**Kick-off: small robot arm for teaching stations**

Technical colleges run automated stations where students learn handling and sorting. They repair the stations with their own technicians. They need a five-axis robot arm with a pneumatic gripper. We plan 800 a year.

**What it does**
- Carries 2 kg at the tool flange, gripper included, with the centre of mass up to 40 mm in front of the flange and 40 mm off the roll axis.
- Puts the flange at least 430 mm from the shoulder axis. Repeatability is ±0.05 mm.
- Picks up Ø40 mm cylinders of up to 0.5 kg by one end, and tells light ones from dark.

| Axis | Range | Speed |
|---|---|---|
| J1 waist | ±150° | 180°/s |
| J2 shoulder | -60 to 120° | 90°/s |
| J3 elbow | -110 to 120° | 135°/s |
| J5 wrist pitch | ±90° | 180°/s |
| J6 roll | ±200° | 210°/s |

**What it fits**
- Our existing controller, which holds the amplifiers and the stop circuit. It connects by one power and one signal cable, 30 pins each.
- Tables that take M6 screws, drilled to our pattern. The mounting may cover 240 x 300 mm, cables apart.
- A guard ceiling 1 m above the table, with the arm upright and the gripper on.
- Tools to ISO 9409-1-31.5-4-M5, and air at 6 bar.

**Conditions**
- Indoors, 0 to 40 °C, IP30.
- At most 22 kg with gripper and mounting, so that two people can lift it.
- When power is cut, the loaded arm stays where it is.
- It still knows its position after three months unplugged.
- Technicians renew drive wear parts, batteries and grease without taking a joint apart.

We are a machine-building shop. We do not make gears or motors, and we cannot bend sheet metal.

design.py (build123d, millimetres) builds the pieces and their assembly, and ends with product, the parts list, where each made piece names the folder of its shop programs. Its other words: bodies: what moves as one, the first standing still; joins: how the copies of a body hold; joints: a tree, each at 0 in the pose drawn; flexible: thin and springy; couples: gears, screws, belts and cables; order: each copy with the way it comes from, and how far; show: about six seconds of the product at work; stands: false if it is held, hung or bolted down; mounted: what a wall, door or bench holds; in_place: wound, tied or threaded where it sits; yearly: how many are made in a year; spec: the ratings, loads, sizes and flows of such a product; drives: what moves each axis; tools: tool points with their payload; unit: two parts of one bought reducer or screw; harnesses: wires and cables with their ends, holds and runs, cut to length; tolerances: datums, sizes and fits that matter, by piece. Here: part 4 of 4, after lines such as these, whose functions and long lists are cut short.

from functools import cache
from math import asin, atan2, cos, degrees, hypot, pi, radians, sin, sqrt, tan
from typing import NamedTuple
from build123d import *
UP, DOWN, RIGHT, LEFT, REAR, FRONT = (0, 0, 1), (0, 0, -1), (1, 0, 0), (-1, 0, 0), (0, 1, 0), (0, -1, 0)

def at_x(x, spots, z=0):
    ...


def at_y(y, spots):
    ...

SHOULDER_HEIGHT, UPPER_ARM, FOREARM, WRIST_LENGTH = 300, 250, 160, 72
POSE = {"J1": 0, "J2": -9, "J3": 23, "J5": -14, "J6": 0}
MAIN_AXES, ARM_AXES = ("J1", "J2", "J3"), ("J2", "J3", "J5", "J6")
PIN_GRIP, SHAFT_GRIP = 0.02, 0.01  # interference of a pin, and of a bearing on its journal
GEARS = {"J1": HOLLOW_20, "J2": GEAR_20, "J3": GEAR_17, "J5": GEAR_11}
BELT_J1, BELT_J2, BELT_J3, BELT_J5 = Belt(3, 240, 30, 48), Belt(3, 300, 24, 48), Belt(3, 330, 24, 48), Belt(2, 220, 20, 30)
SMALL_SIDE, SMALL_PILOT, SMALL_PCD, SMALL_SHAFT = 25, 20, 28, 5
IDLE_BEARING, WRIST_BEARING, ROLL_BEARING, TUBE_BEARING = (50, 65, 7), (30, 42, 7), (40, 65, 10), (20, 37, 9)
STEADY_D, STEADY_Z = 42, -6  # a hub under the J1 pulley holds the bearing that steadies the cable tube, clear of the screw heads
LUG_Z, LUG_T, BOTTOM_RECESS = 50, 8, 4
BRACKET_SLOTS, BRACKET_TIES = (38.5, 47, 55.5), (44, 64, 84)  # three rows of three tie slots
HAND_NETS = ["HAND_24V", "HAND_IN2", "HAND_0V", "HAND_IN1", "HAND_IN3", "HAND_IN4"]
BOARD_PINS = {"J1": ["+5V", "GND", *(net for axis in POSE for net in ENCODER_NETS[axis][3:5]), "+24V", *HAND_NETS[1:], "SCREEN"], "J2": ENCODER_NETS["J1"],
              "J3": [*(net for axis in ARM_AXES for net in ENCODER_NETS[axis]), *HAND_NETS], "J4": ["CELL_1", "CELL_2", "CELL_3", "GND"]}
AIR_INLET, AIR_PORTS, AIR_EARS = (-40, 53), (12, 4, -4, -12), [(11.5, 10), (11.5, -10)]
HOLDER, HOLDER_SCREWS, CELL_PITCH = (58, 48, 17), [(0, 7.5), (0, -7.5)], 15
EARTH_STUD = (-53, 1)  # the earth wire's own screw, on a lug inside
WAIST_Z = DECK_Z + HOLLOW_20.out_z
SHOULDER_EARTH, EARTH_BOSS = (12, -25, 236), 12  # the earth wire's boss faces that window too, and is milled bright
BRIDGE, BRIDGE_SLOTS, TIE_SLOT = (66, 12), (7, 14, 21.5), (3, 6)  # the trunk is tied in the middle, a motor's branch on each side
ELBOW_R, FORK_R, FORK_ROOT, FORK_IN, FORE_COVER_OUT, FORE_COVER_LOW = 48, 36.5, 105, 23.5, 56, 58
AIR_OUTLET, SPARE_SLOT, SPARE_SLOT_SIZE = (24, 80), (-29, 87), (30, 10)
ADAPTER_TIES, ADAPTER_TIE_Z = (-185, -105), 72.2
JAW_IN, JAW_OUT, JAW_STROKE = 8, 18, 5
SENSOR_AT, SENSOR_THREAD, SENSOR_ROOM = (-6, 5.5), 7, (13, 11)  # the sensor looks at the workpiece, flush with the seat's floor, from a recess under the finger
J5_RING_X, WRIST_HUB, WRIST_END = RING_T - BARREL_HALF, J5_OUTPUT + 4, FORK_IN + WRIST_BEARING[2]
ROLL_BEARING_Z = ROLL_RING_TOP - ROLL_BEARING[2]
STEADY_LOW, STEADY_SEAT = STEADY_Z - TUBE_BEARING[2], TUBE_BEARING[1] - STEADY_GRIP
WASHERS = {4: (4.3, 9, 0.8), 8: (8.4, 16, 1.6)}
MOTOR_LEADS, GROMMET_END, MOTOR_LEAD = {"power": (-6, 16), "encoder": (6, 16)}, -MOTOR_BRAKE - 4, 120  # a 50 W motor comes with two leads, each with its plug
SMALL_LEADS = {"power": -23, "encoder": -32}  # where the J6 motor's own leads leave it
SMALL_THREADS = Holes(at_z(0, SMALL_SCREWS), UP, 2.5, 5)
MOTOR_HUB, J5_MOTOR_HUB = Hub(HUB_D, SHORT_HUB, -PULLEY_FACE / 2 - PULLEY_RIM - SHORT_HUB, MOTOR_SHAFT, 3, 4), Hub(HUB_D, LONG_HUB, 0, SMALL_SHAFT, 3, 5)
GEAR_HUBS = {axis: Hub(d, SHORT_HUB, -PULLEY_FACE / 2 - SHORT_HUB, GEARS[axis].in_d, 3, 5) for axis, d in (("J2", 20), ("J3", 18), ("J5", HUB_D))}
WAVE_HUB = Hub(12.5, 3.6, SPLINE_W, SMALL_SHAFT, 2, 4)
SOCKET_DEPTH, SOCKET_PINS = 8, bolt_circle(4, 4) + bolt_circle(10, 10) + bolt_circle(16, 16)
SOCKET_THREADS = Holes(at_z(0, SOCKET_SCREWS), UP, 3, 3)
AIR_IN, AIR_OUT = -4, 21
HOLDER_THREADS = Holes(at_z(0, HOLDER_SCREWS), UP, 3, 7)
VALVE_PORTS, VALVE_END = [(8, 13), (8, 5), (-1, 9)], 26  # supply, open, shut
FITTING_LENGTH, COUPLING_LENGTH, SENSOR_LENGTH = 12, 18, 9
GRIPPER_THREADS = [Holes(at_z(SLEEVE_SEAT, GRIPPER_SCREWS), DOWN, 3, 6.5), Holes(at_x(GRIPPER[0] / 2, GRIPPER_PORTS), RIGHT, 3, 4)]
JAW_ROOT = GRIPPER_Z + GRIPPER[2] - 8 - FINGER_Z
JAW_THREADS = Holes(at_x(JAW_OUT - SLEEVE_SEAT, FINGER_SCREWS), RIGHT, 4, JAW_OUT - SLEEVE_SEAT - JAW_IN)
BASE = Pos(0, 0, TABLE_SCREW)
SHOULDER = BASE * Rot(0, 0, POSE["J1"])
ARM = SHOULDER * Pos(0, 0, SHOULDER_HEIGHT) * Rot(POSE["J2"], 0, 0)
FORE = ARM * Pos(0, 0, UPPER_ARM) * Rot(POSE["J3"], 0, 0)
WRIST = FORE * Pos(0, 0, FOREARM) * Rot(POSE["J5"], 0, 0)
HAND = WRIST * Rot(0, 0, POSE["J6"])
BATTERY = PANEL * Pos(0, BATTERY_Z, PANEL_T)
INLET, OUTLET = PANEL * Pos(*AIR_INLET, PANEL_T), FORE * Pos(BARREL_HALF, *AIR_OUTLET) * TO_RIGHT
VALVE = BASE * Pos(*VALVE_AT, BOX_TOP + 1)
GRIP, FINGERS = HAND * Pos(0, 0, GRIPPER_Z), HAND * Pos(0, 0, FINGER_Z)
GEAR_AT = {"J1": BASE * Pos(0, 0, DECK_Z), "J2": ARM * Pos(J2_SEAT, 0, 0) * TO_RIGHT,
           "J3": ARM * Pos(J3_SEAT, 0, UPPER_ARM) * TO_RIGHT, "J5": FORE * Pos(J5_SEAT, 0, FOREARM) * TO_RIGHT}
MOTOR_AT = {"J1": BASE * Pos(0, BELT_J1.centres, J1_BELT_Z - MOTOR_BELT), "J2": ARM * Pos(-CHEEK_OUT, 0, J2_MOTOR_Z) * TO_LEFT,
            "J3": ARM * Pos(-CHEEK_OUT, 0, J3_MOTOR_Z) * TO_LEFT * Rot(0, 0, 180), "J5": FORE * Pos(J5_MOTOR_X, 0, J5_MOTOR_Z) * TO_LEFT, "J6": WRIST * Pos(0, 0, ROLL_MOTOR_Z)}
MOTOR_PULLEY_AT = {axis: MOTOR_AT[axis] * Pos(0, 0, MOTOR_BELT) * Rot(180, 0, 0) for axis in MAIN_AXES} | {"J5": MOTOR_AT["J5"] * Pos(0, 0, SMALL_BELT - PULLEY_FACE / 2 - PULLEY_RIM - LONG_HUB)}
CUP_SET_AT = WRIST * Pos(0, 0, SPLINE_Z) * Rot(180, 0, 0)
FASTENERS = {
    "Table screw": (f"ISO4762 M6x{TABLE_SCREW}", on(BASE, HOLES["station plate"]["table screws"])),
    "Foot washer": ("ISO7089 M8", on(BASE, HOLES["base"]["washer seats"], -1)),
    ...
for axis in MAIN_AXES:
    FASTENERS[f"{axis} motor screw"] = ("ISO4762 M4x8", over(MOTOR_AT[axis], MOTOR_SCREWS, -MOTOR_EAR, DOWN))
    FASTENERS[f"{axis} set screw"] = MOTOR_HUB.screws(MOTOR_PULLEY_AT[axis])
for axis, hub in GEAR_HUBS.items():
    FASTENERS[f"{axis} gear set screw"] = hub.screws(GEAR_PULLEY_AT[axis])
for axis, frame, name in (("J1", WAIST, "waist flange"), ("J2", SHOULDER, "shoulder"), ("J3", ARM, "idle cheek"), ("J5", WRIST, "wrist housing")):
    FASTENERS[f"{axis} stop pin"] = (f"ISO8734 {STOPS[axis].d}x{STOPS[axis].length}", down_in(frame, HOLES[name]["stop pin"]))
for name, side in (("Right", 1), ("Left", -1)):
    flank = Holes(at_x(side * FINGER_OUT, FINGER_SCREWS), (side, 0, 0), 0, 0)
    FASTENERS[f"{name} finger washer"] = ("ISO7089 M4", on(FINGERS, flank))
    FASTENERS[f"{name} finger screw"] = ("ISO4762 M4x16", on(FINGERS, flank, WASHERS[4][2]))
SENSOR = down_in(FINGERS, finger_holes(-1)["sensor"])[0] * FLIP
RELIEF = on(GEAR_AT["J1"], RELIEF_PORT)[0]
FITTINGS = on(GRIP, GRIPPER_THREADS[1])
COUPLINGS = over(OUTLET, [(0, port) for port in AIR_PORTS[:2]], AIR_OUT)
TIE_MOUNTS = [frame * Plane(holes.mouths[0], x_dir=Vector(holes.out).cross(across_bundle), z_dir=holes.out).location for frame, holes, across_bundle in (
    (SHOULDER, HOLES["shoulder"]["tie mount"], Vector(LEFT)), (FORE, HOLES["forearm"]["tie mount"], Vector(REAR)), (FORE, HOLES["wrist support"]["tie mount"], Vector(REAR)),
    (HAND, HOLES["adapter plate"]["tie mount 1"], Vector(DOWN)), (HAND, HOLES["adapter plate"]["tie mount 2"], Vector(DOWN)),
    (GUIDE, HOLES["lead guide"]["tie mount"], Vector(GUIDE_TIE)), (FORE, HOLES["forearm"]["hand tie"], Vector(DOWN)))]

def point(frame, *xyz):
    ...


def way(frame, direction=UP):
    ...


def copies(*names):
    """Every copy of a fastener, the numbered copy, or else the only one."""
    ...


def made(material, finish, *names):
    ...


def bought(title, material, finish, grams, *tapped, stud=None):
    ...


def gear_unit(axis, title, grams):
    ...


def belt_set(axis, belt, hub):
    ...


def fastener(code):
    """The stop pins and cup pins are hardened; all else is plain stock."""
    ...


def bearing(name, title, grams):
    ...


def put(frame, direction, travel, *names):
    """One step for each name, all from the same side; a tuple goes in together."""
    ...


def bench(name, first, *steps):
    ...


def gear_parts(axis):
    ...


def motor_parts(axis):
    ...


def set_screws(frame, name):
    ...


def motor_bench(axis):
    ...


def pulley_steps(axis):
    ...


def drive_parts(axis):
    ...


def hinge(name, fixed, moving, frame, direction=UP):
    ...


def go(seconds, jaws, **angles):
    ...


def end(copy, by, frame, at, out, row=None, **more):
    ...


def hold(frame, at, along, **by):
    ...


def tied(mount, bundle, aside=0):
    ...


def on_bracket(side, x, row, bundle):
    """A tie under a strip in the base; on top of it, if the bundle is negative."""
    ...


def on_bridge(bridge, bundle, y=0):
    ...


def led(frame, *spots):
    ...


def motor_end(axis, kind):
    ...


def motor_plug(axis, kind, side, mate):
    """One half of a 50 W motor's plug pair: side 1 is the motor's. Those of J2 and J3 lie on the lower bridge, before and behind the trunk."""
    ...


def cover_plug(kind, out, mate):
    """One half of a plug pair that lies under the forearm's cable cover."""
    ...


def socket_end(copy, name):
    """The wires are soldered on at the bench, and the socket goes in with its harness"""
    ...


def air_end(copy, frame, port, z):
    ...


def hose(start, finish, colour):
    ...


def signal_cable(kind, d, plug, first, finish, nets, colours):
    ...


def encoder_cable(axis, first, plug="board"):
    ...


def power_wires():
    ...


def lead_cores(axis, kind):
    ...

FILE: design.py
def motor_lead(axis, kind, frame, *spots):
    """One of a 50 W motor's two leads, which come out with it."""
    part, harness = {"power": "brake", "encoder": "encoder"}[kind], "Waist encoder lead" if (axis, kind) == ("J1", "encoder") else "Arm"
    return {"name": f"{axis} {kind} lead", "after": "Panel screw-1",
            "ends": {"plug": motor_plug(axis, kind, 1, f"{harness}.{axis} {kind}"),
                     f"{axis} {kind}": end(f"Motor {part}-{axis[1]}", "lead", MOTOR_AT[axis], (*MOTOR_LEADS[kind], GROMMET_END), DOWN, RIGHT, pitch=1.2)},
            "runs": [{"via": [f"{axis} {kind}", MOTOR_LEAD, *led(frame, *spots), "plug"]} | ({"cover": "sleeve"} if kind == "power" else {})]} | lead_cores(axis, kind)


def roll_lead(kind, part, side, tail, inside):
    """One of the J6 motor's two leads. They lie side by side in a spiral round the J5 axis, which winds and unwinds."""
    x = 45 - 1.5 * side
    return {"name": f"J6 {kind} lead", "after": "Tie mount-6",
            "ends": {"plug": cover_plug(kind, UP, f"Arm.J6 {kind}"),
                     f"J6 {kind}": end(f"J6 motor {part}-1", "lead", MOTOR_AT["J6"], (SMALL_SIDE / 2, 0, SMALL_LEADS[kind]), RIGHT, REAR, pitch=1.2)},
            "holds": {"fork": tied(3, 2.6, 1.3 * side), "wrist": tied(6, 2.6, 1.3 * side)},
            "runs": [["plug", tail, "fork"],
                     {"via": ["fork", 150, *led(FORE, *at_x(x, [(-12, -31), (-24, -6), (-18, 17), (0, 24), (18, 13), (19, -6)], FOREARM)), "wrist"], "cover": "sleeve"},
                     ["wrist", inside, *led(WRIST, (38, -9, -6), (26, -4, 0)), f"J6 {kind}"]]} | lead_cores("J6", kind)


def board_end(reference):
    return {"board": "Encoder board-1", "ref": reference}


PORTS, HAND_COLOURS = range(len(AIR_PORTS)), ("brown", "white", "blue", "black", "grey", "violet")
CARRIER, BRANCH_SIDE = {"J1": "base", "J2": "upper arm", "J3": "upper arm", "J5": "forearm", "J6": "wrist"}, {"J2": -1, "J3": 1}
INNER_LANE, OUTER_LANE, SIDE_LANE = sum(BRACKET_SLOTS[:2]) / 2, sum(BRACKET_SLOTS[1:]) / 2, sum(BRIDGE_SLOTS[1:]) / 2
J2_COIL = [(4, -21, -8), (20, -11, 13), (43, 4, 11), (60, 16, 3), (69, 17, -21), (71, -11, -30), (72, -32, -7), (72, -18, 29), (71, -5, 66)]
J3_COIL = [(71, -5, -75), (73, -26, -24), (73, -29, 10), (69, -7, 26), (61, 13, 13), (46, 10, -7), (26, -8, -15), (8, -22, 4)]
HARNESSES = [
    {"name": "Arm", "after": "Panel screw-1",
     "ends": {"CN1": socket_end("Power socket-1", "CN1"), "board": board_end("J3"),
              "earth": end("Earth screw-2", "ring M4", BASE, (*EARTH_STUD, LUG_Z - WASHERS[4][2]), RIGHT, DOWN),
              "shoulder earth": end("Earth screw-3", "ring M4", SHOULDER * Pos(*SHOULDER_EARTH), (0, WASHERS[4][2], 0), UP, REAR),
              "hand": cover_plug("hand", FRONT, "Hand.plug"),
              **{f"{axis} power": motor_end(axis, "power") for axis in POSE}, **{f"{axis} encoder": motor_end(axis, "encoder") for axis in ARM_AXES},
              **{f"inlet {k + 1}": air_end("Air connector-1", INLET, k, AIR_IN) for k in PORTS},
              **{f"outlet {k + 1}": air_end("Air connector-2", OUTLET, k, AIR_IN) for k in PORTS}},
     "holds": {"base": on_bracket(-1, BRACKET_SLOTS[1], 2, 13), "board front": on_bracket(1, OUTER_LANE, 0, 8), "board rear": on_bracket(1, OUTER_LANE, 2, 8),
               "earth tie": on_bracket(-1, OUTER_LANE, 1, -2), "shoulder": tied(1, 13), "forearm": tied(2, 11.5), "arm low": on_bridge(1, 13.5), "arm top": on_bridge(2, 13.5),
               **{f"{axis} tie": on_bridge(2, 4, side * SIDE_LANE) for axis, side in BRANCH_SIDE.items()}},
     "runs": [["CN1", 55, "base"],
              ["CN1", 75, "earth tie", 76, *led(BASE, (-38, 28, 55), (-32, 8, 52)), "earth"],
              ["CN1", 70, *led(BASE, (-32, 116, 40), (-30, 120, 18)), "J1 power"],
              ["board", 140, *led(BASE, (22, -34, 12), (48, 0, 22)), "board front", 40, "board rear", 135, *led(BASE, (30, 106, 34), (-26, 108, 32)), "base"],
              *[[f"inlet {k + 1}", 132 - 2 * k, *led(BASE, (26, 116, 46 + AIR_PORTS[k]), (-24, 108, 42)), "base"] for k in PORTS],
              # At J1 the lines lie loose and greased, so that each twists by itself, and hang from the tube in a slack loop. All ties are closed at mid travel.
              ["base", 322, *led(BASE, (-43, 46, 31), (-24, 15, 29), (-4, 2, 54), *[(0, 0, z) for z in (80, 130, 180)]), "shoulder"],
              # At J2 and J3 they lie in a braid, in one wide turn round the axis, which opens and closes as the joint moves.
              {"via": ["shoulder", 332, *led(ARM, *J2_COIL), "arm low"], "cover": "braid"},
              ["shoulder", 60, *led(SHOULDER, (12, -14, 274)), "shoulder earth"],
              ["arm low", 24, "arm top"],
              *[["arm top", 130, *led(ARM, (72, 3 * side, 162), (71, 17 * side, 176), (69, 31 * side, 162)), f"{axis} tie"] for axis, side in BRANCH_SIDE.items()],
              *[[f"{axis} tie", length, f"{axis} {kind}"] for axis in BRANCH_SIDE for kind, length in (("power", 24), ("encoder", 20))],
              {"via": ["arm top", 320, *led(ARM * Pos(0, 0, UPPER_ARM), *J3_COIL), "forearm"], "cover": "braid"},
              *[["forearm", length, *led(FORE, (x, -29, 60)), f"J5 {kind}"] for kind, x, length in (("power", 16, 70), ("encoder", 22, 82))],
              *[["forearm", 130 - 5 * k, *led(FORE, (-12, 22, AIR_OUTLET[1] + AIR_PORTS[k] - 8)), f"outlet {k + 1}"] for k in PORTS],
              ["forearm", 112, *led(FORE, (6, -24, 60), (26, -26, 88), (42, -33, 94)), "hand"],
              *[["forearm", length, *led(FORE, (18, -17, 54), (36, -20, 64), (46, y, 66)), f"J6 {kind}"] for kind, y, length in (("power", -15, 81), ("encoder", -8, 95))]],
     "wires": [*power_wires(), ["PE", f"CN1.{len(SOCKET_PINS)}", "earth.1", "AWG20 green-yellow"],
               ["SHOULDER_PE", f"CN1.{len(SOCKET_PINS) - 1}", "shoulder earth.1", "AWG20 PTFE flex green-yellow"]],
     "cables": [*[encoder_cable(axis, 6 * k) for k, axis in enumerate(ARM_AXES)],
                signal_cable("6x0.08 robot cable", 2.6, "board", BOARD_PINS["J3"].index(HAND_NETS[0]), "hand", HAND_NETS, HAND_COLOURS),
                *[hose(f"inlet {k + 1}", f"outlet {k + 1}", ("blue", "black")[k % 2]) for k in PORTS]]},
    roll_lead("power", "stator", 1, 23, 50), roll_lead("encoder", "encoder", -1, 21, 68),
    motor_lead("J1", "power", BASE, (6, 88, 8), (36, 102, 8), (26, 122, 12)), motor_lead("J1", "encoder", BASE, (20, 86, 7), (48, 80, 8)),
    *[motor_lead(axis, kind, ARM, (28, y, z), (40, y, 96), (52, 12 * side, 78)) for (axis, side), z in zip(BRANCH_SIDE.items(), (116, 122)) for kind, y in (("power", 2 * side), ("encoder", 7 * side))],
    {"name": "Signal lead", "after": "Panel screw-1",
     "ends": {"CN2": socket_end("Signal socket-1", "CN2"), "board": board_end("J1")},
     "holds": {"tie": on_bracket(1, INNER_LANE, 1, 5.2)},
     "runs": [["CN2", 91, "tie", 140, *led(BASE, (50, 30, 26), (56, -2, 8)), "board"]],
     "cables": [signal_cable("18x0.08 screened twisted pair cable", 5.2, "board", 0, "CN2", BOARD_PINS["J1"], ("red", "black", *("blue", "white") * 5, *HAND_COLOURS, "green"))]},
    {"name": "Waist encoder lead", "after": "Panel screw-1",
     "ends": {"board": board_end("J2"), "J1 encoder": motor_end("J1", "encoder")},
     "runs": [["board", 57, "J1 encoder"]],
     "cables": [encoder_cable("J1", 0)]},
    {"name": "Cell lead", "after": "@battery",
     "ends": {"cells": end("Battery holder-1", "lead", BATTERY, (HOLDER[0] / 2 - 1, 0, -HOLDER[2]), DOWN, REAR, pitch=3), "board": board_end("J4")},
     "holds": {"tie": on_bracket(-1, INNER_LANE, 0, -2.4)},
     "runs": [{"via": ["cells", 145, *led(BASE, (-48, 100, 70)), "tie", 100, *led(BASE, (-40, 8, 54), (-36, -2, 24)), "board"], "cover": "twisted"}],
     "wires": [[net, f"cells.{k + 1}", f"board.{k + 1}", f"AWG26 {colour}", 0.001] for k, (net, colour) in enumerate(zip(BOARD_PINS["J4"], ("red", "orange", "yellow", "black")))]},
    {"name": "Hand", "after": "Tie mount-5",
     "ends": {**{f"outlet {k + 1}": end(f"Hose coupling-{k + 1}", "fitting", COUPLINGS[k], (0, 0, COUPLING_LENGTH), UP, after="Cable cover screw-1") for k in (0, 1)},
              **{f"gripper {k + 1}": end(f"Air fitting-{k + 1}", "fitting", FITTINGS[k], (0, 0, FITTING_LENGTH), UP) for k in (0, 1)},
              "plug": cover_plug("hand", REAR, "Arm.hand"),
              "sensor": end("Colour sensor-1", "lead", SENSOR, (0, 0, SENSOR_LENGTH), UP)},
     "holds": {"pair": hold(BASE, (112, 45, 638), (1, 0.05, -0.55)), "relief": tied(7, 2.4), "plate left": tied(4, 9.6), "plate front": tied(5, 9.6)},
     "runs": [["outlet 1", 34, "pair"], ["outlet 2", 34, "pair"],
              ["plug", 50, "relief"], {"via": ["relief", 100, *led(FORE, (53, 50, 93), (68, 43, 81), (88, 29, 83)), "pair"], "cover": "sleeve"},
              {"via": ["pair", 652, *led(BASE, (148, 55, 585), (138, 72, 520), (80, 92, 488), (10, 100, 520), (-30, 104, 620), (-38, 96, 715)), *led(HAND, (-42, 60, 66)), "plate left"],
               "cover": "white ties"},
              {"via": ["plate left", 70, *led(HAND, (-41, -29, ADAPTER_TIE_Z)), "plate front"], "cover": "blue spiral"},
              *[["plate front", 112 + 6 * k, *led(HAND, (26, -45, 76), (54, -23, 88 + 5 * k)), f"gripper {k + 1}"] for k in (0, 1)],
              ["plate front", 135, *led(HAND, (22, -38, 92), (8, -28, 122), (-6, -17, 144)), "sensor"]],
     "cables": [hose("outlet 2", "gripper 2", "black"), hose("outlet 1", "gripper 1", "blue"),
                signal_cable("6x0.05 robot cable", 2.4, "plug", 0, "sensor", HAND_NETS, HAND_COLOURS)]},  # the cores of inputs 3 and 4 are spare
    *[{"name": f"Valve hose {k + 1}",
       "ends": {"valve": end("Valve body-1", "fitting", VALVE, at_y(VALVE_END, VALVE_PORTS)[k + 1], REAR), "inlet": air_end("Air connector-1", INLET, 1 - k, AIR_OUT)},
       "runs": [["valve", 175 - 15 * k, *led(BASE, (52 - 9 * k, 200 - 8 * k, 112)), "inlet"]], "cables": [hose("valve", "inlet", colour)]} for k, colour in enumerate(("black", "blue"))],
    {"name": "Air supply",
     "ends": {"valve": end("Valve body-1", "fitting", VALVE, at_y(VALVE_END, VALVE_PORTS)[0], REAR), "station": {"by": "open", "at": point(BASE, 150, 170, 0), "out": UP}},
     "runs": [["valve", 218, *led(BASE, (84, 162, 138), (130, 172, 66)), "station"]], "cables": [hose("valve", "station", "blue")]},
    {"name": "Valve lead",
     "ends": {"coil": end("Valve coil-1", "lead", VALVE, (5, -26, 19), UP), "station": {"by": "open", "at": point(BASE, 112, 160, 0), "out": UP}},
     "runs": [["coil", 240, *led(BASE, (66, 98, 178), (88, 140, 136), (108, 156, 64)), "station"]],
     "cables": [{"kind": "grey 2x0.25 cable", "d": 3.4, "from": "coil", "to": "station", "cores": [["VALVE", "1", "1", "brown", 0.04], ["VALVE_0V", "2", "2", "blue", 0.04]]}]},
]

PAINT, PLASTIC = "#cdcfc6 paint", "#d2d4cb plastic"
MOTOR = "AC servo motor 50 W, 40 mm frame, 0.16 N m, 0.48 N m peak, 5000 rpm, with 24 V brake 0.32 N m and absolute encoder"
J5_MOTOR = "AC servo motor 15 W, 25 mm frame, 0.048 N m, 0.144 N m peak, 5000 rpm, with 24 V brake 0.07 N m and absolute encoder"
J6_MOTOR = "AC servo motor 15 W, 25 mm frame, 0.048 N m, 0.144 N m peak, 5000 rpm, with absolute encoder"
J6_GEAR = "strain wave reducer, cup component set 11, 100 to 1, 5 N m, three pin holes in the boss"
GRIPPER_UNIT = "parallel gripper with air cylinder, bore 16, 5 mm a jaw, 80 N at 6 bar, with dust cap"
VALVE_UNIT = "5/2 solenoid valve 24 V 1 W, 4 mm push-in ports"
GEAR_RATIO = {"J1": 100, "J2": 160, "J3": 100, "J5": 100, "J6": 100}
GEAR_PULLEYS = {"J1": "Large gear pulley-1"} | {axis: f"{axis} gear pulley-1" for axis in GEAR_HUBS}

product = {
    "name": "Five-axis industrial robot arm RV-2AJ with pneumatic gripper",
    "yearly": 800,
    "pieces": {
        **made("aluminium A356", PAINT, "Base", "Shoulder", "Upper arm", "Idle cheek", "Forearm"),
        **made("aluminium 6061-T6", PAINT, "Wrist housing"),
        **made("aluminium 6061-T6", "aluminium", "Station plate", "Waist flange", "Large gear pulley", "Wrist support", "Lead guide", "Roll motor mount",
               "Adapter plate", "Adapter cone", "Right finger", "Left finger"),
        **made("ABS", PLASTIC, "Upper arm cover", "Forearm belt cover", "Forearm cable cover", "Wrist cover"),
        **made("stainless steel 303", "stainless steel", "Roll housing", "Bearing retainer", "Tool flange"),
        **made("stainless steel 304", "stainless steel", "Cable tube", "Tube flange"),
        **made("acetal (POM)", "white plastic", "Tube guard", "Journal liner", "Drip cup"),
        **made("rubber NBR", "black rubber", "Waist buffer", "Arm buffer", "Elbow buffer", "Notch pad"),
        **made("steel C45", "blackened steel", "Journal", "Bearing clamp"),
        **made("spring steel", "blackened steel", "Large output ring", "Elbow output ring", "Wrist gear ring", "Cup ring"),
        **made("mild steel S235", "zinc steel", "Motor plate", "Wrist motor plate", "Bottom plate", "Harness bracket", "Cable bridge"),
        **made("mild steel S235", PAINT, "Connector panel", "Battery lid", "Shoulder lid"),
        **made("FR4", "green", "Encoder board"),
        **gear_unit("J1", "strain wave reducer, hollow unit 20, 100 to 1, 40 N m, bore 21, lip-sealed input, starting torque 0.09 N m", (936, 276, 120, 2)),
        **gear_unit("J2", "strain wave reducer, shaft unit 20, 160 to 1, 40 N m, starting torque 0.09 N m", (975, 325, 34)),
        **gear_unit("J3", "strain wave reducer, shaft unit 17, 100 to 1, 24 N m, starting torque 0.07 N m", (740, 236, 24)),
        **gear_unit("J5", "strain wave reducer, flat unit 11, 100 to 1, 5 N m, with crossed roller output bearing", (140, 45, 5)),
        "J6 circular spline": bought(J6_GEAR, "cast iron", "grey steel", 25),
        "J6 flexspline": bought(J6_GEAR, "alloy steel", "bright steel", 10) | {"flexible": True},
        "J6 wave generator": bought(J6_GEAR, "bearing steel", "bright steel", 15, *WAVE_HUB.threads()),
        "Motor stator": bought(MOTOR, "steel", "black paint", 260),
        "Motor rotor": bought(MOTOR, "steel", "bright steel", 90),
        "Motor brake": bought(MOTOR, "steel", "dark grey paint", 170),
        "Motor encoder": bought(MOTOR, "PBT", "black plastic", 30),
        "J5 motor stator": bought(J5_MOTOR, "steel", "black paint", 85, SMALL_THREADS),
        "J5 motor rotor": bought(J5_MOTOR, "steel", "bright steel", 30),
        "J5 motor brake": bought(J5_MOTOR, "steel", "dark grey paint", 85),
        "J5 motor encoder": bought(J5_MOTOR, "PBT", "black plastic", 15),
        "J6 motor stator": bought(J6_MOTOR, "steel", "black paint", 85, SMALL_THREADS),
        "J6 motor rotor": bought(J6_MOTOR, "steel", "bright steel", 27),
        "J6 motor encoder": bought(J6_MOTOR, "PBT", "black plastic", 15),
        **belt_set("J1", BELT_J1, MOTOR_HUB), **belt_set("J2", BELT_J2, MOTOR_HUB), **belt_set("J3", BELT_J3, MOTOR_HUB), **belt_set("J5", BELT_J5, J5_MOTOR_HUB),
        **bearing("Idle bearing", "thin section ball bearing 50 x 65 x 7, radial, 6.1 kN", 50),
        **bearing("Wrist bearing", "thin section ball bearing 30 x 42 x 7, radial, 2.9 kN", 25),
        **bearing("Tube bearing", "thin section ball bearing 20 x 37 x 9, radial, shielded, clearance C3, 6.4 kN", 37),
        **bearing("Roll bearing", "crossed roller bearing 40 x 65 x 10, split outer ring, sealed, 10.6 kN", 160),
        "Shaft seal": bought("rotary shaft seal 5 x 9 x 2, for grease, nbr", "rubber NBR", "black rubber", 0.2),
        "Blanking grommet": bought("oval blanking grommet 30 x 10, for a wall of 2 mm", "rubber", "black rubber", 1.5),
        "Power socket": bought("circular socket with tapped rear flange, 30 pins, 250 V 5 A", "aluminium", "nickel", 35, SOCKET_THREADS),
        "Signal socket": bought("circular socket with tapped rear flange, 30 pins, 250 V 5 A, key B", "aluminium", "nickel", 35, SOCKET_THREADS),
        "Air connector": bought("bulkhead tube connector, 4 ways, 4 mm push-in", "PBT", "black plastic", 14),
        "Battery holder": bought("battery holder 3 x AA, spring clips, a plus lead for each cell and a common minus", "PP", "black plastic", 15, HOLDER_THREADS),
        "Backup cell": bought("lithium primary cell ER6, AA, 3.6 V 2 Ah, for encoder backup", "steel", "#6a3d8f plastic", 16),
        "Valve body": bought(VALVE_UNIT, "aluminium", "aluminium", 40),
        "Valve coil": bought(VALVE_UNIT, "PA6", "black plastic", 20),
        "Tie mount": bought("cable tie mount on an M3 stud", "PA6", "white plastic", 0.6, stud=(3, 5)),
        "Grease nipple": bought("grease nipple M4", "steel", "zinc steel", 2, stud=(4, 5)),
        "Gear nipple": bought("grease nipple M4, funnel type DIN 3405", "steel", "zinc steel", 1, stud=(4, 4)),
        "Relief valve": bought("grease relief fitting M4, opens at 0.1 bar", "steel", "zinc steel", 2, stud=(4, 4)),
        "Nipple cap": bought("grease nipple cap", "TPE", "#e0b018 plastic", 1),
        "Gripper body": bought(GRIPPER_UNIT, "aluminium", "aluminium", 140, *GRIPPER_THREADS),
        "Gripper cap": bought(GRIPPER_UNIT, "PP", "#1c4c94 plastic", 12),
        "Gripper jaw": bought(GRIPPER_UNIT, "steel", "bright steel", 25, JAW_THREADS),
        "Air fitting": bought("push-in fitting M3, 4 mm tube", "brass", "nickel", 3, stud=(3, 3)),
        "Hose coupling": bought("plug-in fitting, 4 mm stem, 4 mm tube", "PBT", "black plastic", 1),
        "Centring sleeve": bought("centring sleeve 7 h7 x 3, ground", "stainless steel", "stainless steel", 0.4),
        "Finger pad": bought("self-adhesive rubber pad 10 x 5", "rubber", "black rubber", 0.5),
        "Colour sensor": bought("diffuse light sensor M4, 24 V, light and dark outputs, with lead", "stainless steel", "blackened steel", 3, stud=(4, SENSOR_THREAD)),
        **{name: fastener(code) for name, (code, _) in FASTENERS.items()},
    },
    "bodies": {
        "base": copies("Base"),
        "shoulder": copies("Shoulder", "Waist flange", "Waist dowel", "J1 gear output", "J1 output screw", "Shoulder screw", "Shoulder lid", "Shoulder lid screw",
                           "Tube flange", "Cable tube", "Tube guard-1", "Tube guard-2", "Tube bearing inner", "Earth washer-3", "Earth screw-3",
                           "Barrel plug", "J2 gear output", "J2 output screw", "Large output ring", "Idle bearing outer-1", "J1 stop pin", "J2 stop pin", "Tie mount-1"),
        "upper arm": copies("Upper arm", "Idle cheek", *drive_parts("J2"), *drive_parts("J3"), "Cheek dowel", "Cheek screw", "Journal screw", "Bridge screw", "Right cover screw", "Left cover screw",
                            "J3 stop pin", *(f"{name}-{k}" for name in ("Journal", "Journal liner", "Idle bearing inner", "Cable bridge", "Upper arm cover", "Arm buffer") for k in (1, 2))),
        "forearm": copies("Forearm", "J3 gear output", "Elbow output ring", "J3 output screw", "Idle bearing outer-2", "Elbow buffer-1", "Elbow buffer-2", "Wrist support", "Support dowel", "Support screw",
                          "Wrist bearing outer", "J5 gear housing", "Wrist gear ring", "J5 gear screw", "Gear nipple-4", "J5 belt", "Wrist motor plate", "J5 plate screw", "J5 motor screw",
                          "J5 motor stator", "J5 motor brake", "J5 motor encoder", "Air connector-2", "Outlet screw", "Hose coupling-1", "Hose coupling-2", "Blanking grommet",
                          "Tie mount-2", "Tie mount-3", "Tie mount-7", "Notch pad", "Forearm belt cover", "Belt cover screw", "Forearm cable cover", "Cable cover screw"),
        "wrist": copies("Wrist housing", "J5 gear output", "J5 output screw", "Wrist bearing inner", "J5 stop pin", "Lead guide", "Tie mount-6", "Wrist cover", "Wrist cover screw",
                        "Grease nipple", "Nipple cap", "Drain screw", "J6 motor stator", "J6 motor encoder", "J6 motor screw", "Roll motor mount", "Mount screw", "Shaft seal", "Mount seal",
                        "Head seal", "Gallery seal", "J6 circular spline", "Spline screw", "Roll housing", "Roll housing screw", "Roll bearing outer", "Bearing retainer", "Retainer screw"),
        "hand": copies("Tool flange", "J6 flexspline", "Cup pin", "Cup ring", "Cup screw", "Roll bearing inner", "Bearing clamp", "Clamp screw", "Tool dowel", "Adapter plate", "Tool screw",
                       "Adapter cone", "Cone dowel", "Cone screw", "Centring sleeve-1", "Centring sleeve-2", "Gripper body", "Gripper cap", "Gripper screw", "Air fitting-1", "Air fitting-2",
                       "Tie mount-4", "Tie mount-5"),
        "right jaw": copies("Gripper jaw-1", "Centring sleeve-3", "Centring sleeve-4", "Right finger", "Right finger washer", "Right finger screw", "Finger pad-1"),
        "left jaw": copies("Gripper jaw-2", "Centring sleeve-5", "Centring sleeve-6", "Left finger", "Left finger washer", "Left finger screw", "Finger pad-2", "Colour sensor"),
        "J1 input": copies("J1 gear input", GEAR_PULLEYS["J1"], "J1 pulley screw", "Tube bearing outer"),
        **{f"{axis} input": copies(f"{axis} gear input", GEAR_PULLEYS[axis], f"{axis} gear set screw") for axis in GEAR_HUBS},
        **{f"{axis} rotor": copies(motor_parts(axis)[3], f"{axis} motor pulley", f"{axis} set screw") for axis in MAIN_AXES},
        "J5 rotor": copies("J5 motor rotor", "J5 motor pulley", "J5 set screw"),
        "J6 rotor": copies("J6 motor rotor", "J6 wave generator", "J6 set screw"),
    },
    "joins": [
        *[[pin, "Waist flange-1", "press"] for pin in copies("Waist dowel", "J1 stop pin")],
        *[[pin, "Upper arm-1", "press"] for pin in copies("Cheek dowel")],
        *[[pin, "Forearm-1", "press"] for pin in copies("Support dowel")],
        ["J2 stop pin-1", "Shoulder-1", "press"], ["J3 stop pin-1", "Idle cheek-1", "press"], ["J5 stop pin-1", "Wrist housing-1", "press"],
        *[[f"{buffer}-{k}", seat, "press"] for buffer, seat in (("Arm buffer", "Idle cheek-1"), ("Elbow buffer", "Forearm-1")) for k in (1, 2)],
        ["Cable tube-1", "Tube flange-1", "braze"], ["Tube bearing outer-1", GEAR_PULLEYS["J1"], "press"],
        *[[f"Tube guard-{k}", "Cable tube-1", "press"] for k in (1, 2)],
        *[[f"Journal liner-{k}", f"Journal-{k}", "snap"] for k in (1, 2)],
        ["Lead guide-1", "Wrist housing-1", "glue"], ["Shaft seal-1", "Roll motor mount-1", "press"], ["Cone dowel-1", "Adapter plate-1", "press"],
        *[[f"Hose coupling-{k}", "Air connector-2", "press"] for k in (1, 2)],  # the port's collet grips the stem
        ["Tool dowel-1", "Tool flange-1", "press"],  # m6 in the H7 hole of ISO 9409 is only a light drive fit
        ["Idle bearing inner-1", "Journal-1", "press"], ["Idle bearing inner-2", "Journal-2", "press"],
        ["Wrist bearing inner-1", "Wrist housing-1", "press"], ["Roll bearing inner-1", "Tool flange-1", "press"],
        ["Nipple cap-1", "Grease nipple-1", "press"],  # the soft cap is stretched over the nipple's head
        ["Blanking grommet-1", "Forearm cable cover-1", "snap"],
        ["Notch pad-1", "Forearm-1", "glue"],
        ["Finger pad-1", "Right finger-1", "glue"], ["Finger pad-2", "Left finger-1", "glue"],
        *[[f"Backup cell-{k}", "Battery holder-1", "snap"] for k in (1, 2, 3)],
    ],
    "tolerances": {
        "Large gear pulley": {"features": [{"at": [STEADY_SEAT / 2, 0, (STEADY_LOW + STEADY_Z) / 2], "size": "H6"}]},
        "Wrist housing": {"features": [{"at": [(FORK_IN + WRIST_END) / 2, 0, (WRIST_BEARING[0] + SHAFT_GRIP) / 2], "size": "h7"}]},
    },
    "joints": [
        hinge("J1", "base", "shoulder", SHOULDER * Pos(0, 0, WAIST_Z)), hinge("J2", "shoulder", "upper arm", ARM, RIGHT), hinge("J3", "upper arm", "forearm", FORE, RIGHT),
        hinge("J5", "forearm", "wrist", WRIST, RIGHT), hinge("J6", "wrist", "hand", HAND * Pos(0, 0, ROLL_BEARING_Z)),
        *[hinge(f"{axis} input", CARRIER[axis], f"{axis} input", at) for axis, at in GEAR_AT.items()],
        *[hinge(f"{axis} rotor", CARRIER[axis], f"{axis} rotor", at) for axis, at in MOTOR_AT.items()],
        *[{"name": name, "type": "slide", "on": "hand", "moves": name, "at": point(FINGERS, 0, 0, JAW_ROOT), "axis": way(HAND, side), "range": [0, JAW_STROKE]}
          for name, side in (("right jaw", RIGHT), ("left jaw", LEFT))],
    ],
    "couples": [
        *[{"follows": f"{axis} input", "drive": axis, "ratio": GEAR_RATIO[axis] * (1 if axis == "J2" else -1), "between": copies(f"{axis} gear input", f"{axis} gear {'housing' if axis == 'J2' else 'output'}"), "unit": True} for axis in GEARS],
        *[{"follows": f"{axis} rotor", "drive": f"{axis} input", "between": copies(f"{axis} motor pulley", pulley), "belt": f"{axis} belt-1"} for axis, pulley in GEAR_PULLEYS.items()],
        {"follows": "J6 rotor", "drive": "J6", "ratio": -GEAR_RATIO["J6"], "between": copies("J6 wave generator", "J6 flexspline"), "unit": True},
    ],
    "drives": [
        {"joint": "J1", "by": ["Motor stator-1", "Motor rotor-1"], "rated": 16, "peak": 48, "speed": 180, "brake": True},
        {"joint": "J2", "by": ["Motor stator-2", "Motor rotor-2"], "rated": 35, "peak": 92, "speed": 90, "brake": True},
        {"joint": "J3", "by": ["Motor stator-3", "Motor rotor-3"], "rated": 22, "peak": 54, "speed": 135, "brake": True},
        {"joint": "J5", "by": ["J5 motor stator-1", "J5 motor rotor-1"], "rated": 5, "peak": 11, "speed": 180, "brake": True},
        {"joint": "J6", "by": ["J6 motor stator-1", "J6 motor rotor-1"], "rated": 3.3, "peak": 10, "speed": 210, "brake": False},
        # one piston moves both jaws together; each is listed as a drive of its own
        *[{"joint": name, "by": ["Gripper body-1", f"Gripper jaw-{k}"], "rated": 66, "peak": 80, "speed": 100} for k, name in ((1, "right jaw"), (2, "left jaw"))],
    ],
    "tools": [{"on": "Tool flange-1", "at": point(HAND, 0, 0, WRIST_LENGTH), "payload_kg": 2}],
    "harnesses": HARNESSES,
    "order": [
        *bench("tube", "Tube flange", put(BASE, UP, 100, "Cable tube")),
        {"put": ["Base-1"]},
        *put(BASE, UP, 70, (*gear_parts("J1"), "J1 gear seal"), "J1 gear screw", "Waist buffer"),
        *put(BASE, REAR, 115, "Gear nipple-1"),
        {"put": ["Relief valve-1"], "path": [way(RELIEF, (0, 0, 6)), [0, 0, -135]]},
        *put(BASE, DOWN, 115, GEAR_PULLEYS["J1"], "J1 pulley screw", ("Tube bearing inner", "Tube bearing outer")),
        *bench("waist", "Waist flange", put(BASE, DOWN, 15, "J1 stop pin"), put(BASE, UP, 15, "Waist dowel")),
        *bench("shoulder", "Shoulder", put(SHOULDER, RIGHT, 50, "J2 stop pin"), put(SHOULDER, REAR, 110, "Tie mount-1", "Earth washer-3", "Earth screw-3"), put(SHOULDER, FRONT, 30, "Barrel plug")),
        *put(BASE, UP, 100, "@waist", "@tube", "J1 output screw", "Tube guard-2", "@shoulder"),
        *put(BASE, DOWN, 180, "Shoulder screw", "Tube guard-1"),
        *motor_bench("J1"),
        *put(BASE, DOWN, 125, "@J1 motor", "J1 plate screw"),
        {"put": ["J1 belt-1"], "in_place": "wound"},  # an endless belt is slipped over its pulleys, and tensioned in the motor plate's slots
        *bench("drip cup", "Harness bracket-2", put(BASE, UP, 10, "Drip cup"), put(BASE, DOWN, 10, "Drip cup screw")),
        *put(BASE, DOWN, 95, "Encoder board", "Board screw", "Harness bracket-1", "@drip cup", "Bracket screw", "Earth washer-2", "Earth screw-2"),
        *bench("upper arm", "Upper arm", put(ARM, RIGHT, 120, gear_parts("J2"), "J2 gear screw", gear_parts("J3"), "J3 gear screw", "Cheek dowel"),
               pulley_steps("J2"), pulley_steps("J3"), put(ARM, LEFT, 30, ("Gear nipple-2", "Gear nipple-3"))),
        *put(ARM, LEFT, 140, "@upper arm"),
        *bench("forearm", "Forearm", put(FORE, RIGHT, 15, ("Elbow buffer-1", "Elbow buffer-2"), "Tie mount-7", "Notch pad"), put(TIE_MOUNTS[1], UP, 65, "Tie mount-2")),
        *bench("cheek", "Idle cheek", put(ARM, RIGHT, 40, ("Journal-1", "Journal-2"), "Journal screw", ("Cable bridge-1", "Cable bridge-2"), "Bridge screw"),
               put(ARM, RIGHT, 40, ("Journal liner-1", "Journal liner-2"), ("Arm buffer-1", "Arm buffer-2")),
               put(ARM, LEFT, 25, "J3 stop pin", ("Idle bearing inner-1", "Idle bearing outer-1"), ("Idle bearing inner-2", "Idle bearing outer-2"))),
        *put(ARM, RIGHT, 110, "Large output ring", "J2 output screw", "@forearm", "Elbow output ring", "J3 output screw"),
        *put(ARM, RIGHT, 110, "@cheek", "Cheek screw"),  # the journal screws are tightened only now
        *motor_bench("J2"), *motor_bench("J3"),
        *put(ARM, LEFT, 110, "@J2 motor", "J2 plate screw", "@J3 motor", "J3 plate screw"),
        *bench("panel", "Connector panel", put(BASE, FRONT, 30, ("Power socket", "Signal socket")), put(BASE, REAR, 30, "Air connector-1", "Socket screw")),
        *put(BASE, REAR, 40, "@panel", "Panel screw"),  # the arm harness goes in now, while the forearm is still empty
        *put(FORE, RIGHT, 25, "Air connector-2", "Outlet screw"),
        *bench("motor mount", "Roll motor mount", put(WRIST, UP, 10, "Shaft seal", "Mount seal")),
        *bench("roll motor", ("J6 motor stator", "J6 motor encoder", "J6 motor rotor"), put(WRIST, UP, 25, "@motor mount", "J6 motor screw", "J6 wave generator"), set_screws(CUP_SET_AT, "J6 set screw")),
        *bench("flange", "Tool flange", put(HAND, UP, 15, "Tool dowel"),
               put(HAND, DOWN, 35, ("Roll bearing inner", "Roll bearing outer"), "Bearing clamp", "Clamp screw", "J6 flexspline", "Cup pin", "Cup ring", "Cup screw")),
        # The two splines are meshed in plain view; the wave generator enters them last, as the head goes on the wrist.
        *bench("roll head", "Roll housing", put(WRIST, UP, 40, "@flange", "Bearing retainer", "Retainer screw"), put(WRIST, DOWN, 25, "J6 circular spline", "Spline screw", "Head seal")),
        *bench("J5 gear", gear_parts("J5"), pulley_steps("J5"), put(FORE, LEFT, 25, "Gear nipple-4")),
        *bench("wrist", "Wrist housing", put(WRIST, RIGHT, 25, "J5 stop pin", ("Wrist bearing inner", "Wrist bearing outer")), put(WRIST, LEFT, 25, "@J5 gear"),
               put(WRIST, RIGHT, 60, "J5 output screw"), put(WRIST, UP, 70, "@roll motor", "Mount screw", "Gallery seal", "@roll head"),
               put(WRIST, DOWN, 80, "Roll housing screw", "Wrist cover", "Wrist cover screw"), put(WRIST, FRONT, 25, "Grease nipple", "Nipple cap", "Drain screw")),
        *put(FORE, RIGHT, 120, "@wrist", "Wrist support"),
        *put(FORE, UP, 30, "Support dowel", "Support screw"),  # the wrist is tipped aside for the driver
        *bench("J5 motor", ("J5 motor stator", "J5 motor brake", "J5 motor encoder", "J5 motor rotor"), put(FORE, LEFT, 30, "Wrist motor plate", "J5 motor screw", "J5 motor pulley"),
               set_screws(MOTOR_PULLEY_AT["J5"], "J5 set screw")),
        *put(ARM, LEFT, 110, "Wrist gear ring", "J5 gear screw", "@J5 motor", "J5 plate screw"),  # the gear is screwed down where the wrist bearing has put it
        *[{"put": [f"{axis} belt-1"], "in_place": "wound"} for axis in GEAR_HUBS],  # slipped on and tensioned likewise
        *put(FORE, RIGHT, 60, "Lead guide", "Tie mount-3", "Tie mount-6", ("Hose coupling-1", "Hose coupling-2")),
        *bench("battery", "Battery holder", put(BATTERY, UP, 15, "Battery lid", "Holder screw"), put(BATTERY, DOWN, 20, ("Backup cell-1", "Backup cell-2", "Backup cell-3"))),
        *put(BASE, REAR, 40, "@battery", "Battery lid screw", "Shoulder lid", "Shoulder lid screw"),
        *put(ARM, RIGHT, 60, "Upper arm cover-1", "Right cover screw"),
        *put(ARM, LEFT, 60, "Upper arm cover-2", "Left cover screw", "Forearm belt cover", "Belt cover screw"),
        *put(BASE, DOWN, 20, "Bottom plate", "Bottom screw", "Station plate"),
        *put(BASE, UP, 40, "Foot washer", "Foot bolt", "Earth washer-1", "Earth screw-1", "Table screw", ("Valve body", "Valve coil"), "Valve screw"),
        *bench("gripper", ("Gripper body", "Gripper cap", "Gripper jaw-1", "Gripper jaw-2"), put(HAND, DOWN, 25, ("Centring sleeve-1", "Centring sleeve-2"), "Adapter cone", "Gripper screw")),
        *bench("adapter", "Adapter plate", put(HAND, UP, 15, "Cone dowel")),
        *put(HAND, UP, 100, "@adapter", "Tool screw", "@gripper", "Cone screw"),
        *put(HAND, RIGHT, 35, "Air fitting-1", "Air fitting-2", ("Centring sleeve-3", "Centring sleeve-4"), "Right finger", "Right finger washer", "Right finger screw"),
        *bench("left finger", "Left finger", put(HAND, REAR, 60, "Colour sensor")),
        *put(HAND, LEFT, 35, ("Centring sleeve-5", "Centring sleeve-6"), "@left finger", "Left finger washer", "Left finger screw"),
        *put(HAND, FRONT, 20, ("Finger pad-1", "Finger pad-2")),
        *put(TIE_MOUNTS[3], UP, 15, "Tie mount-4"), *put(TIE_MOUNTS[4], UP, 15, "Tie mount-5"),
        *bench("cable cover", "Forearm cable cover", put(FORE, RIGHT, 10, "Blanking grommet")),
        *put(FORE, RIGHT, 60, "@cable cover", "Cable cover screw"),
    ],
    "show": [go(1.3, JAW_STROKE, J1=-45, J2=35, J3=85, J5=-30, J6=0), go(0.6, JAW_STROKE, J1=-45, J2=58, J3=82, J5=-50, J6=0), go(0.3, 0, J1=-45, J2=58, J3=82, J5=-50, J6=0),
             go(1.2, 0, J1=20, J2=10, J3=60, J5=30, J6=90), go(1.1, 0, J1=70, J2=45, J3=65, J5=70, J6=200), go(0.3, JAW_STROKE, J1=70, J2=45, J3=65, J5=70, J6=200), go(1.4, 0, **POSE)],
    "stands": False,
    "mounted": copies("Station plate", "Table screw"),
    "spec": {"grams": 19300, "ip": 30, "celsius": [0, 40], "mates": [["Tool flange-1", "PCD 31.5"]],
             "flows": [{"of": "air", "bar": 6, "in": point(frame, 0, AIR_PORTS[0], AIR_IN + 1), "out": point(frame, 0, AIR_PORTS[0], AIR_OUT - 1), "bore": 2.5} for frame in (INLET, OUTLET)]},
}
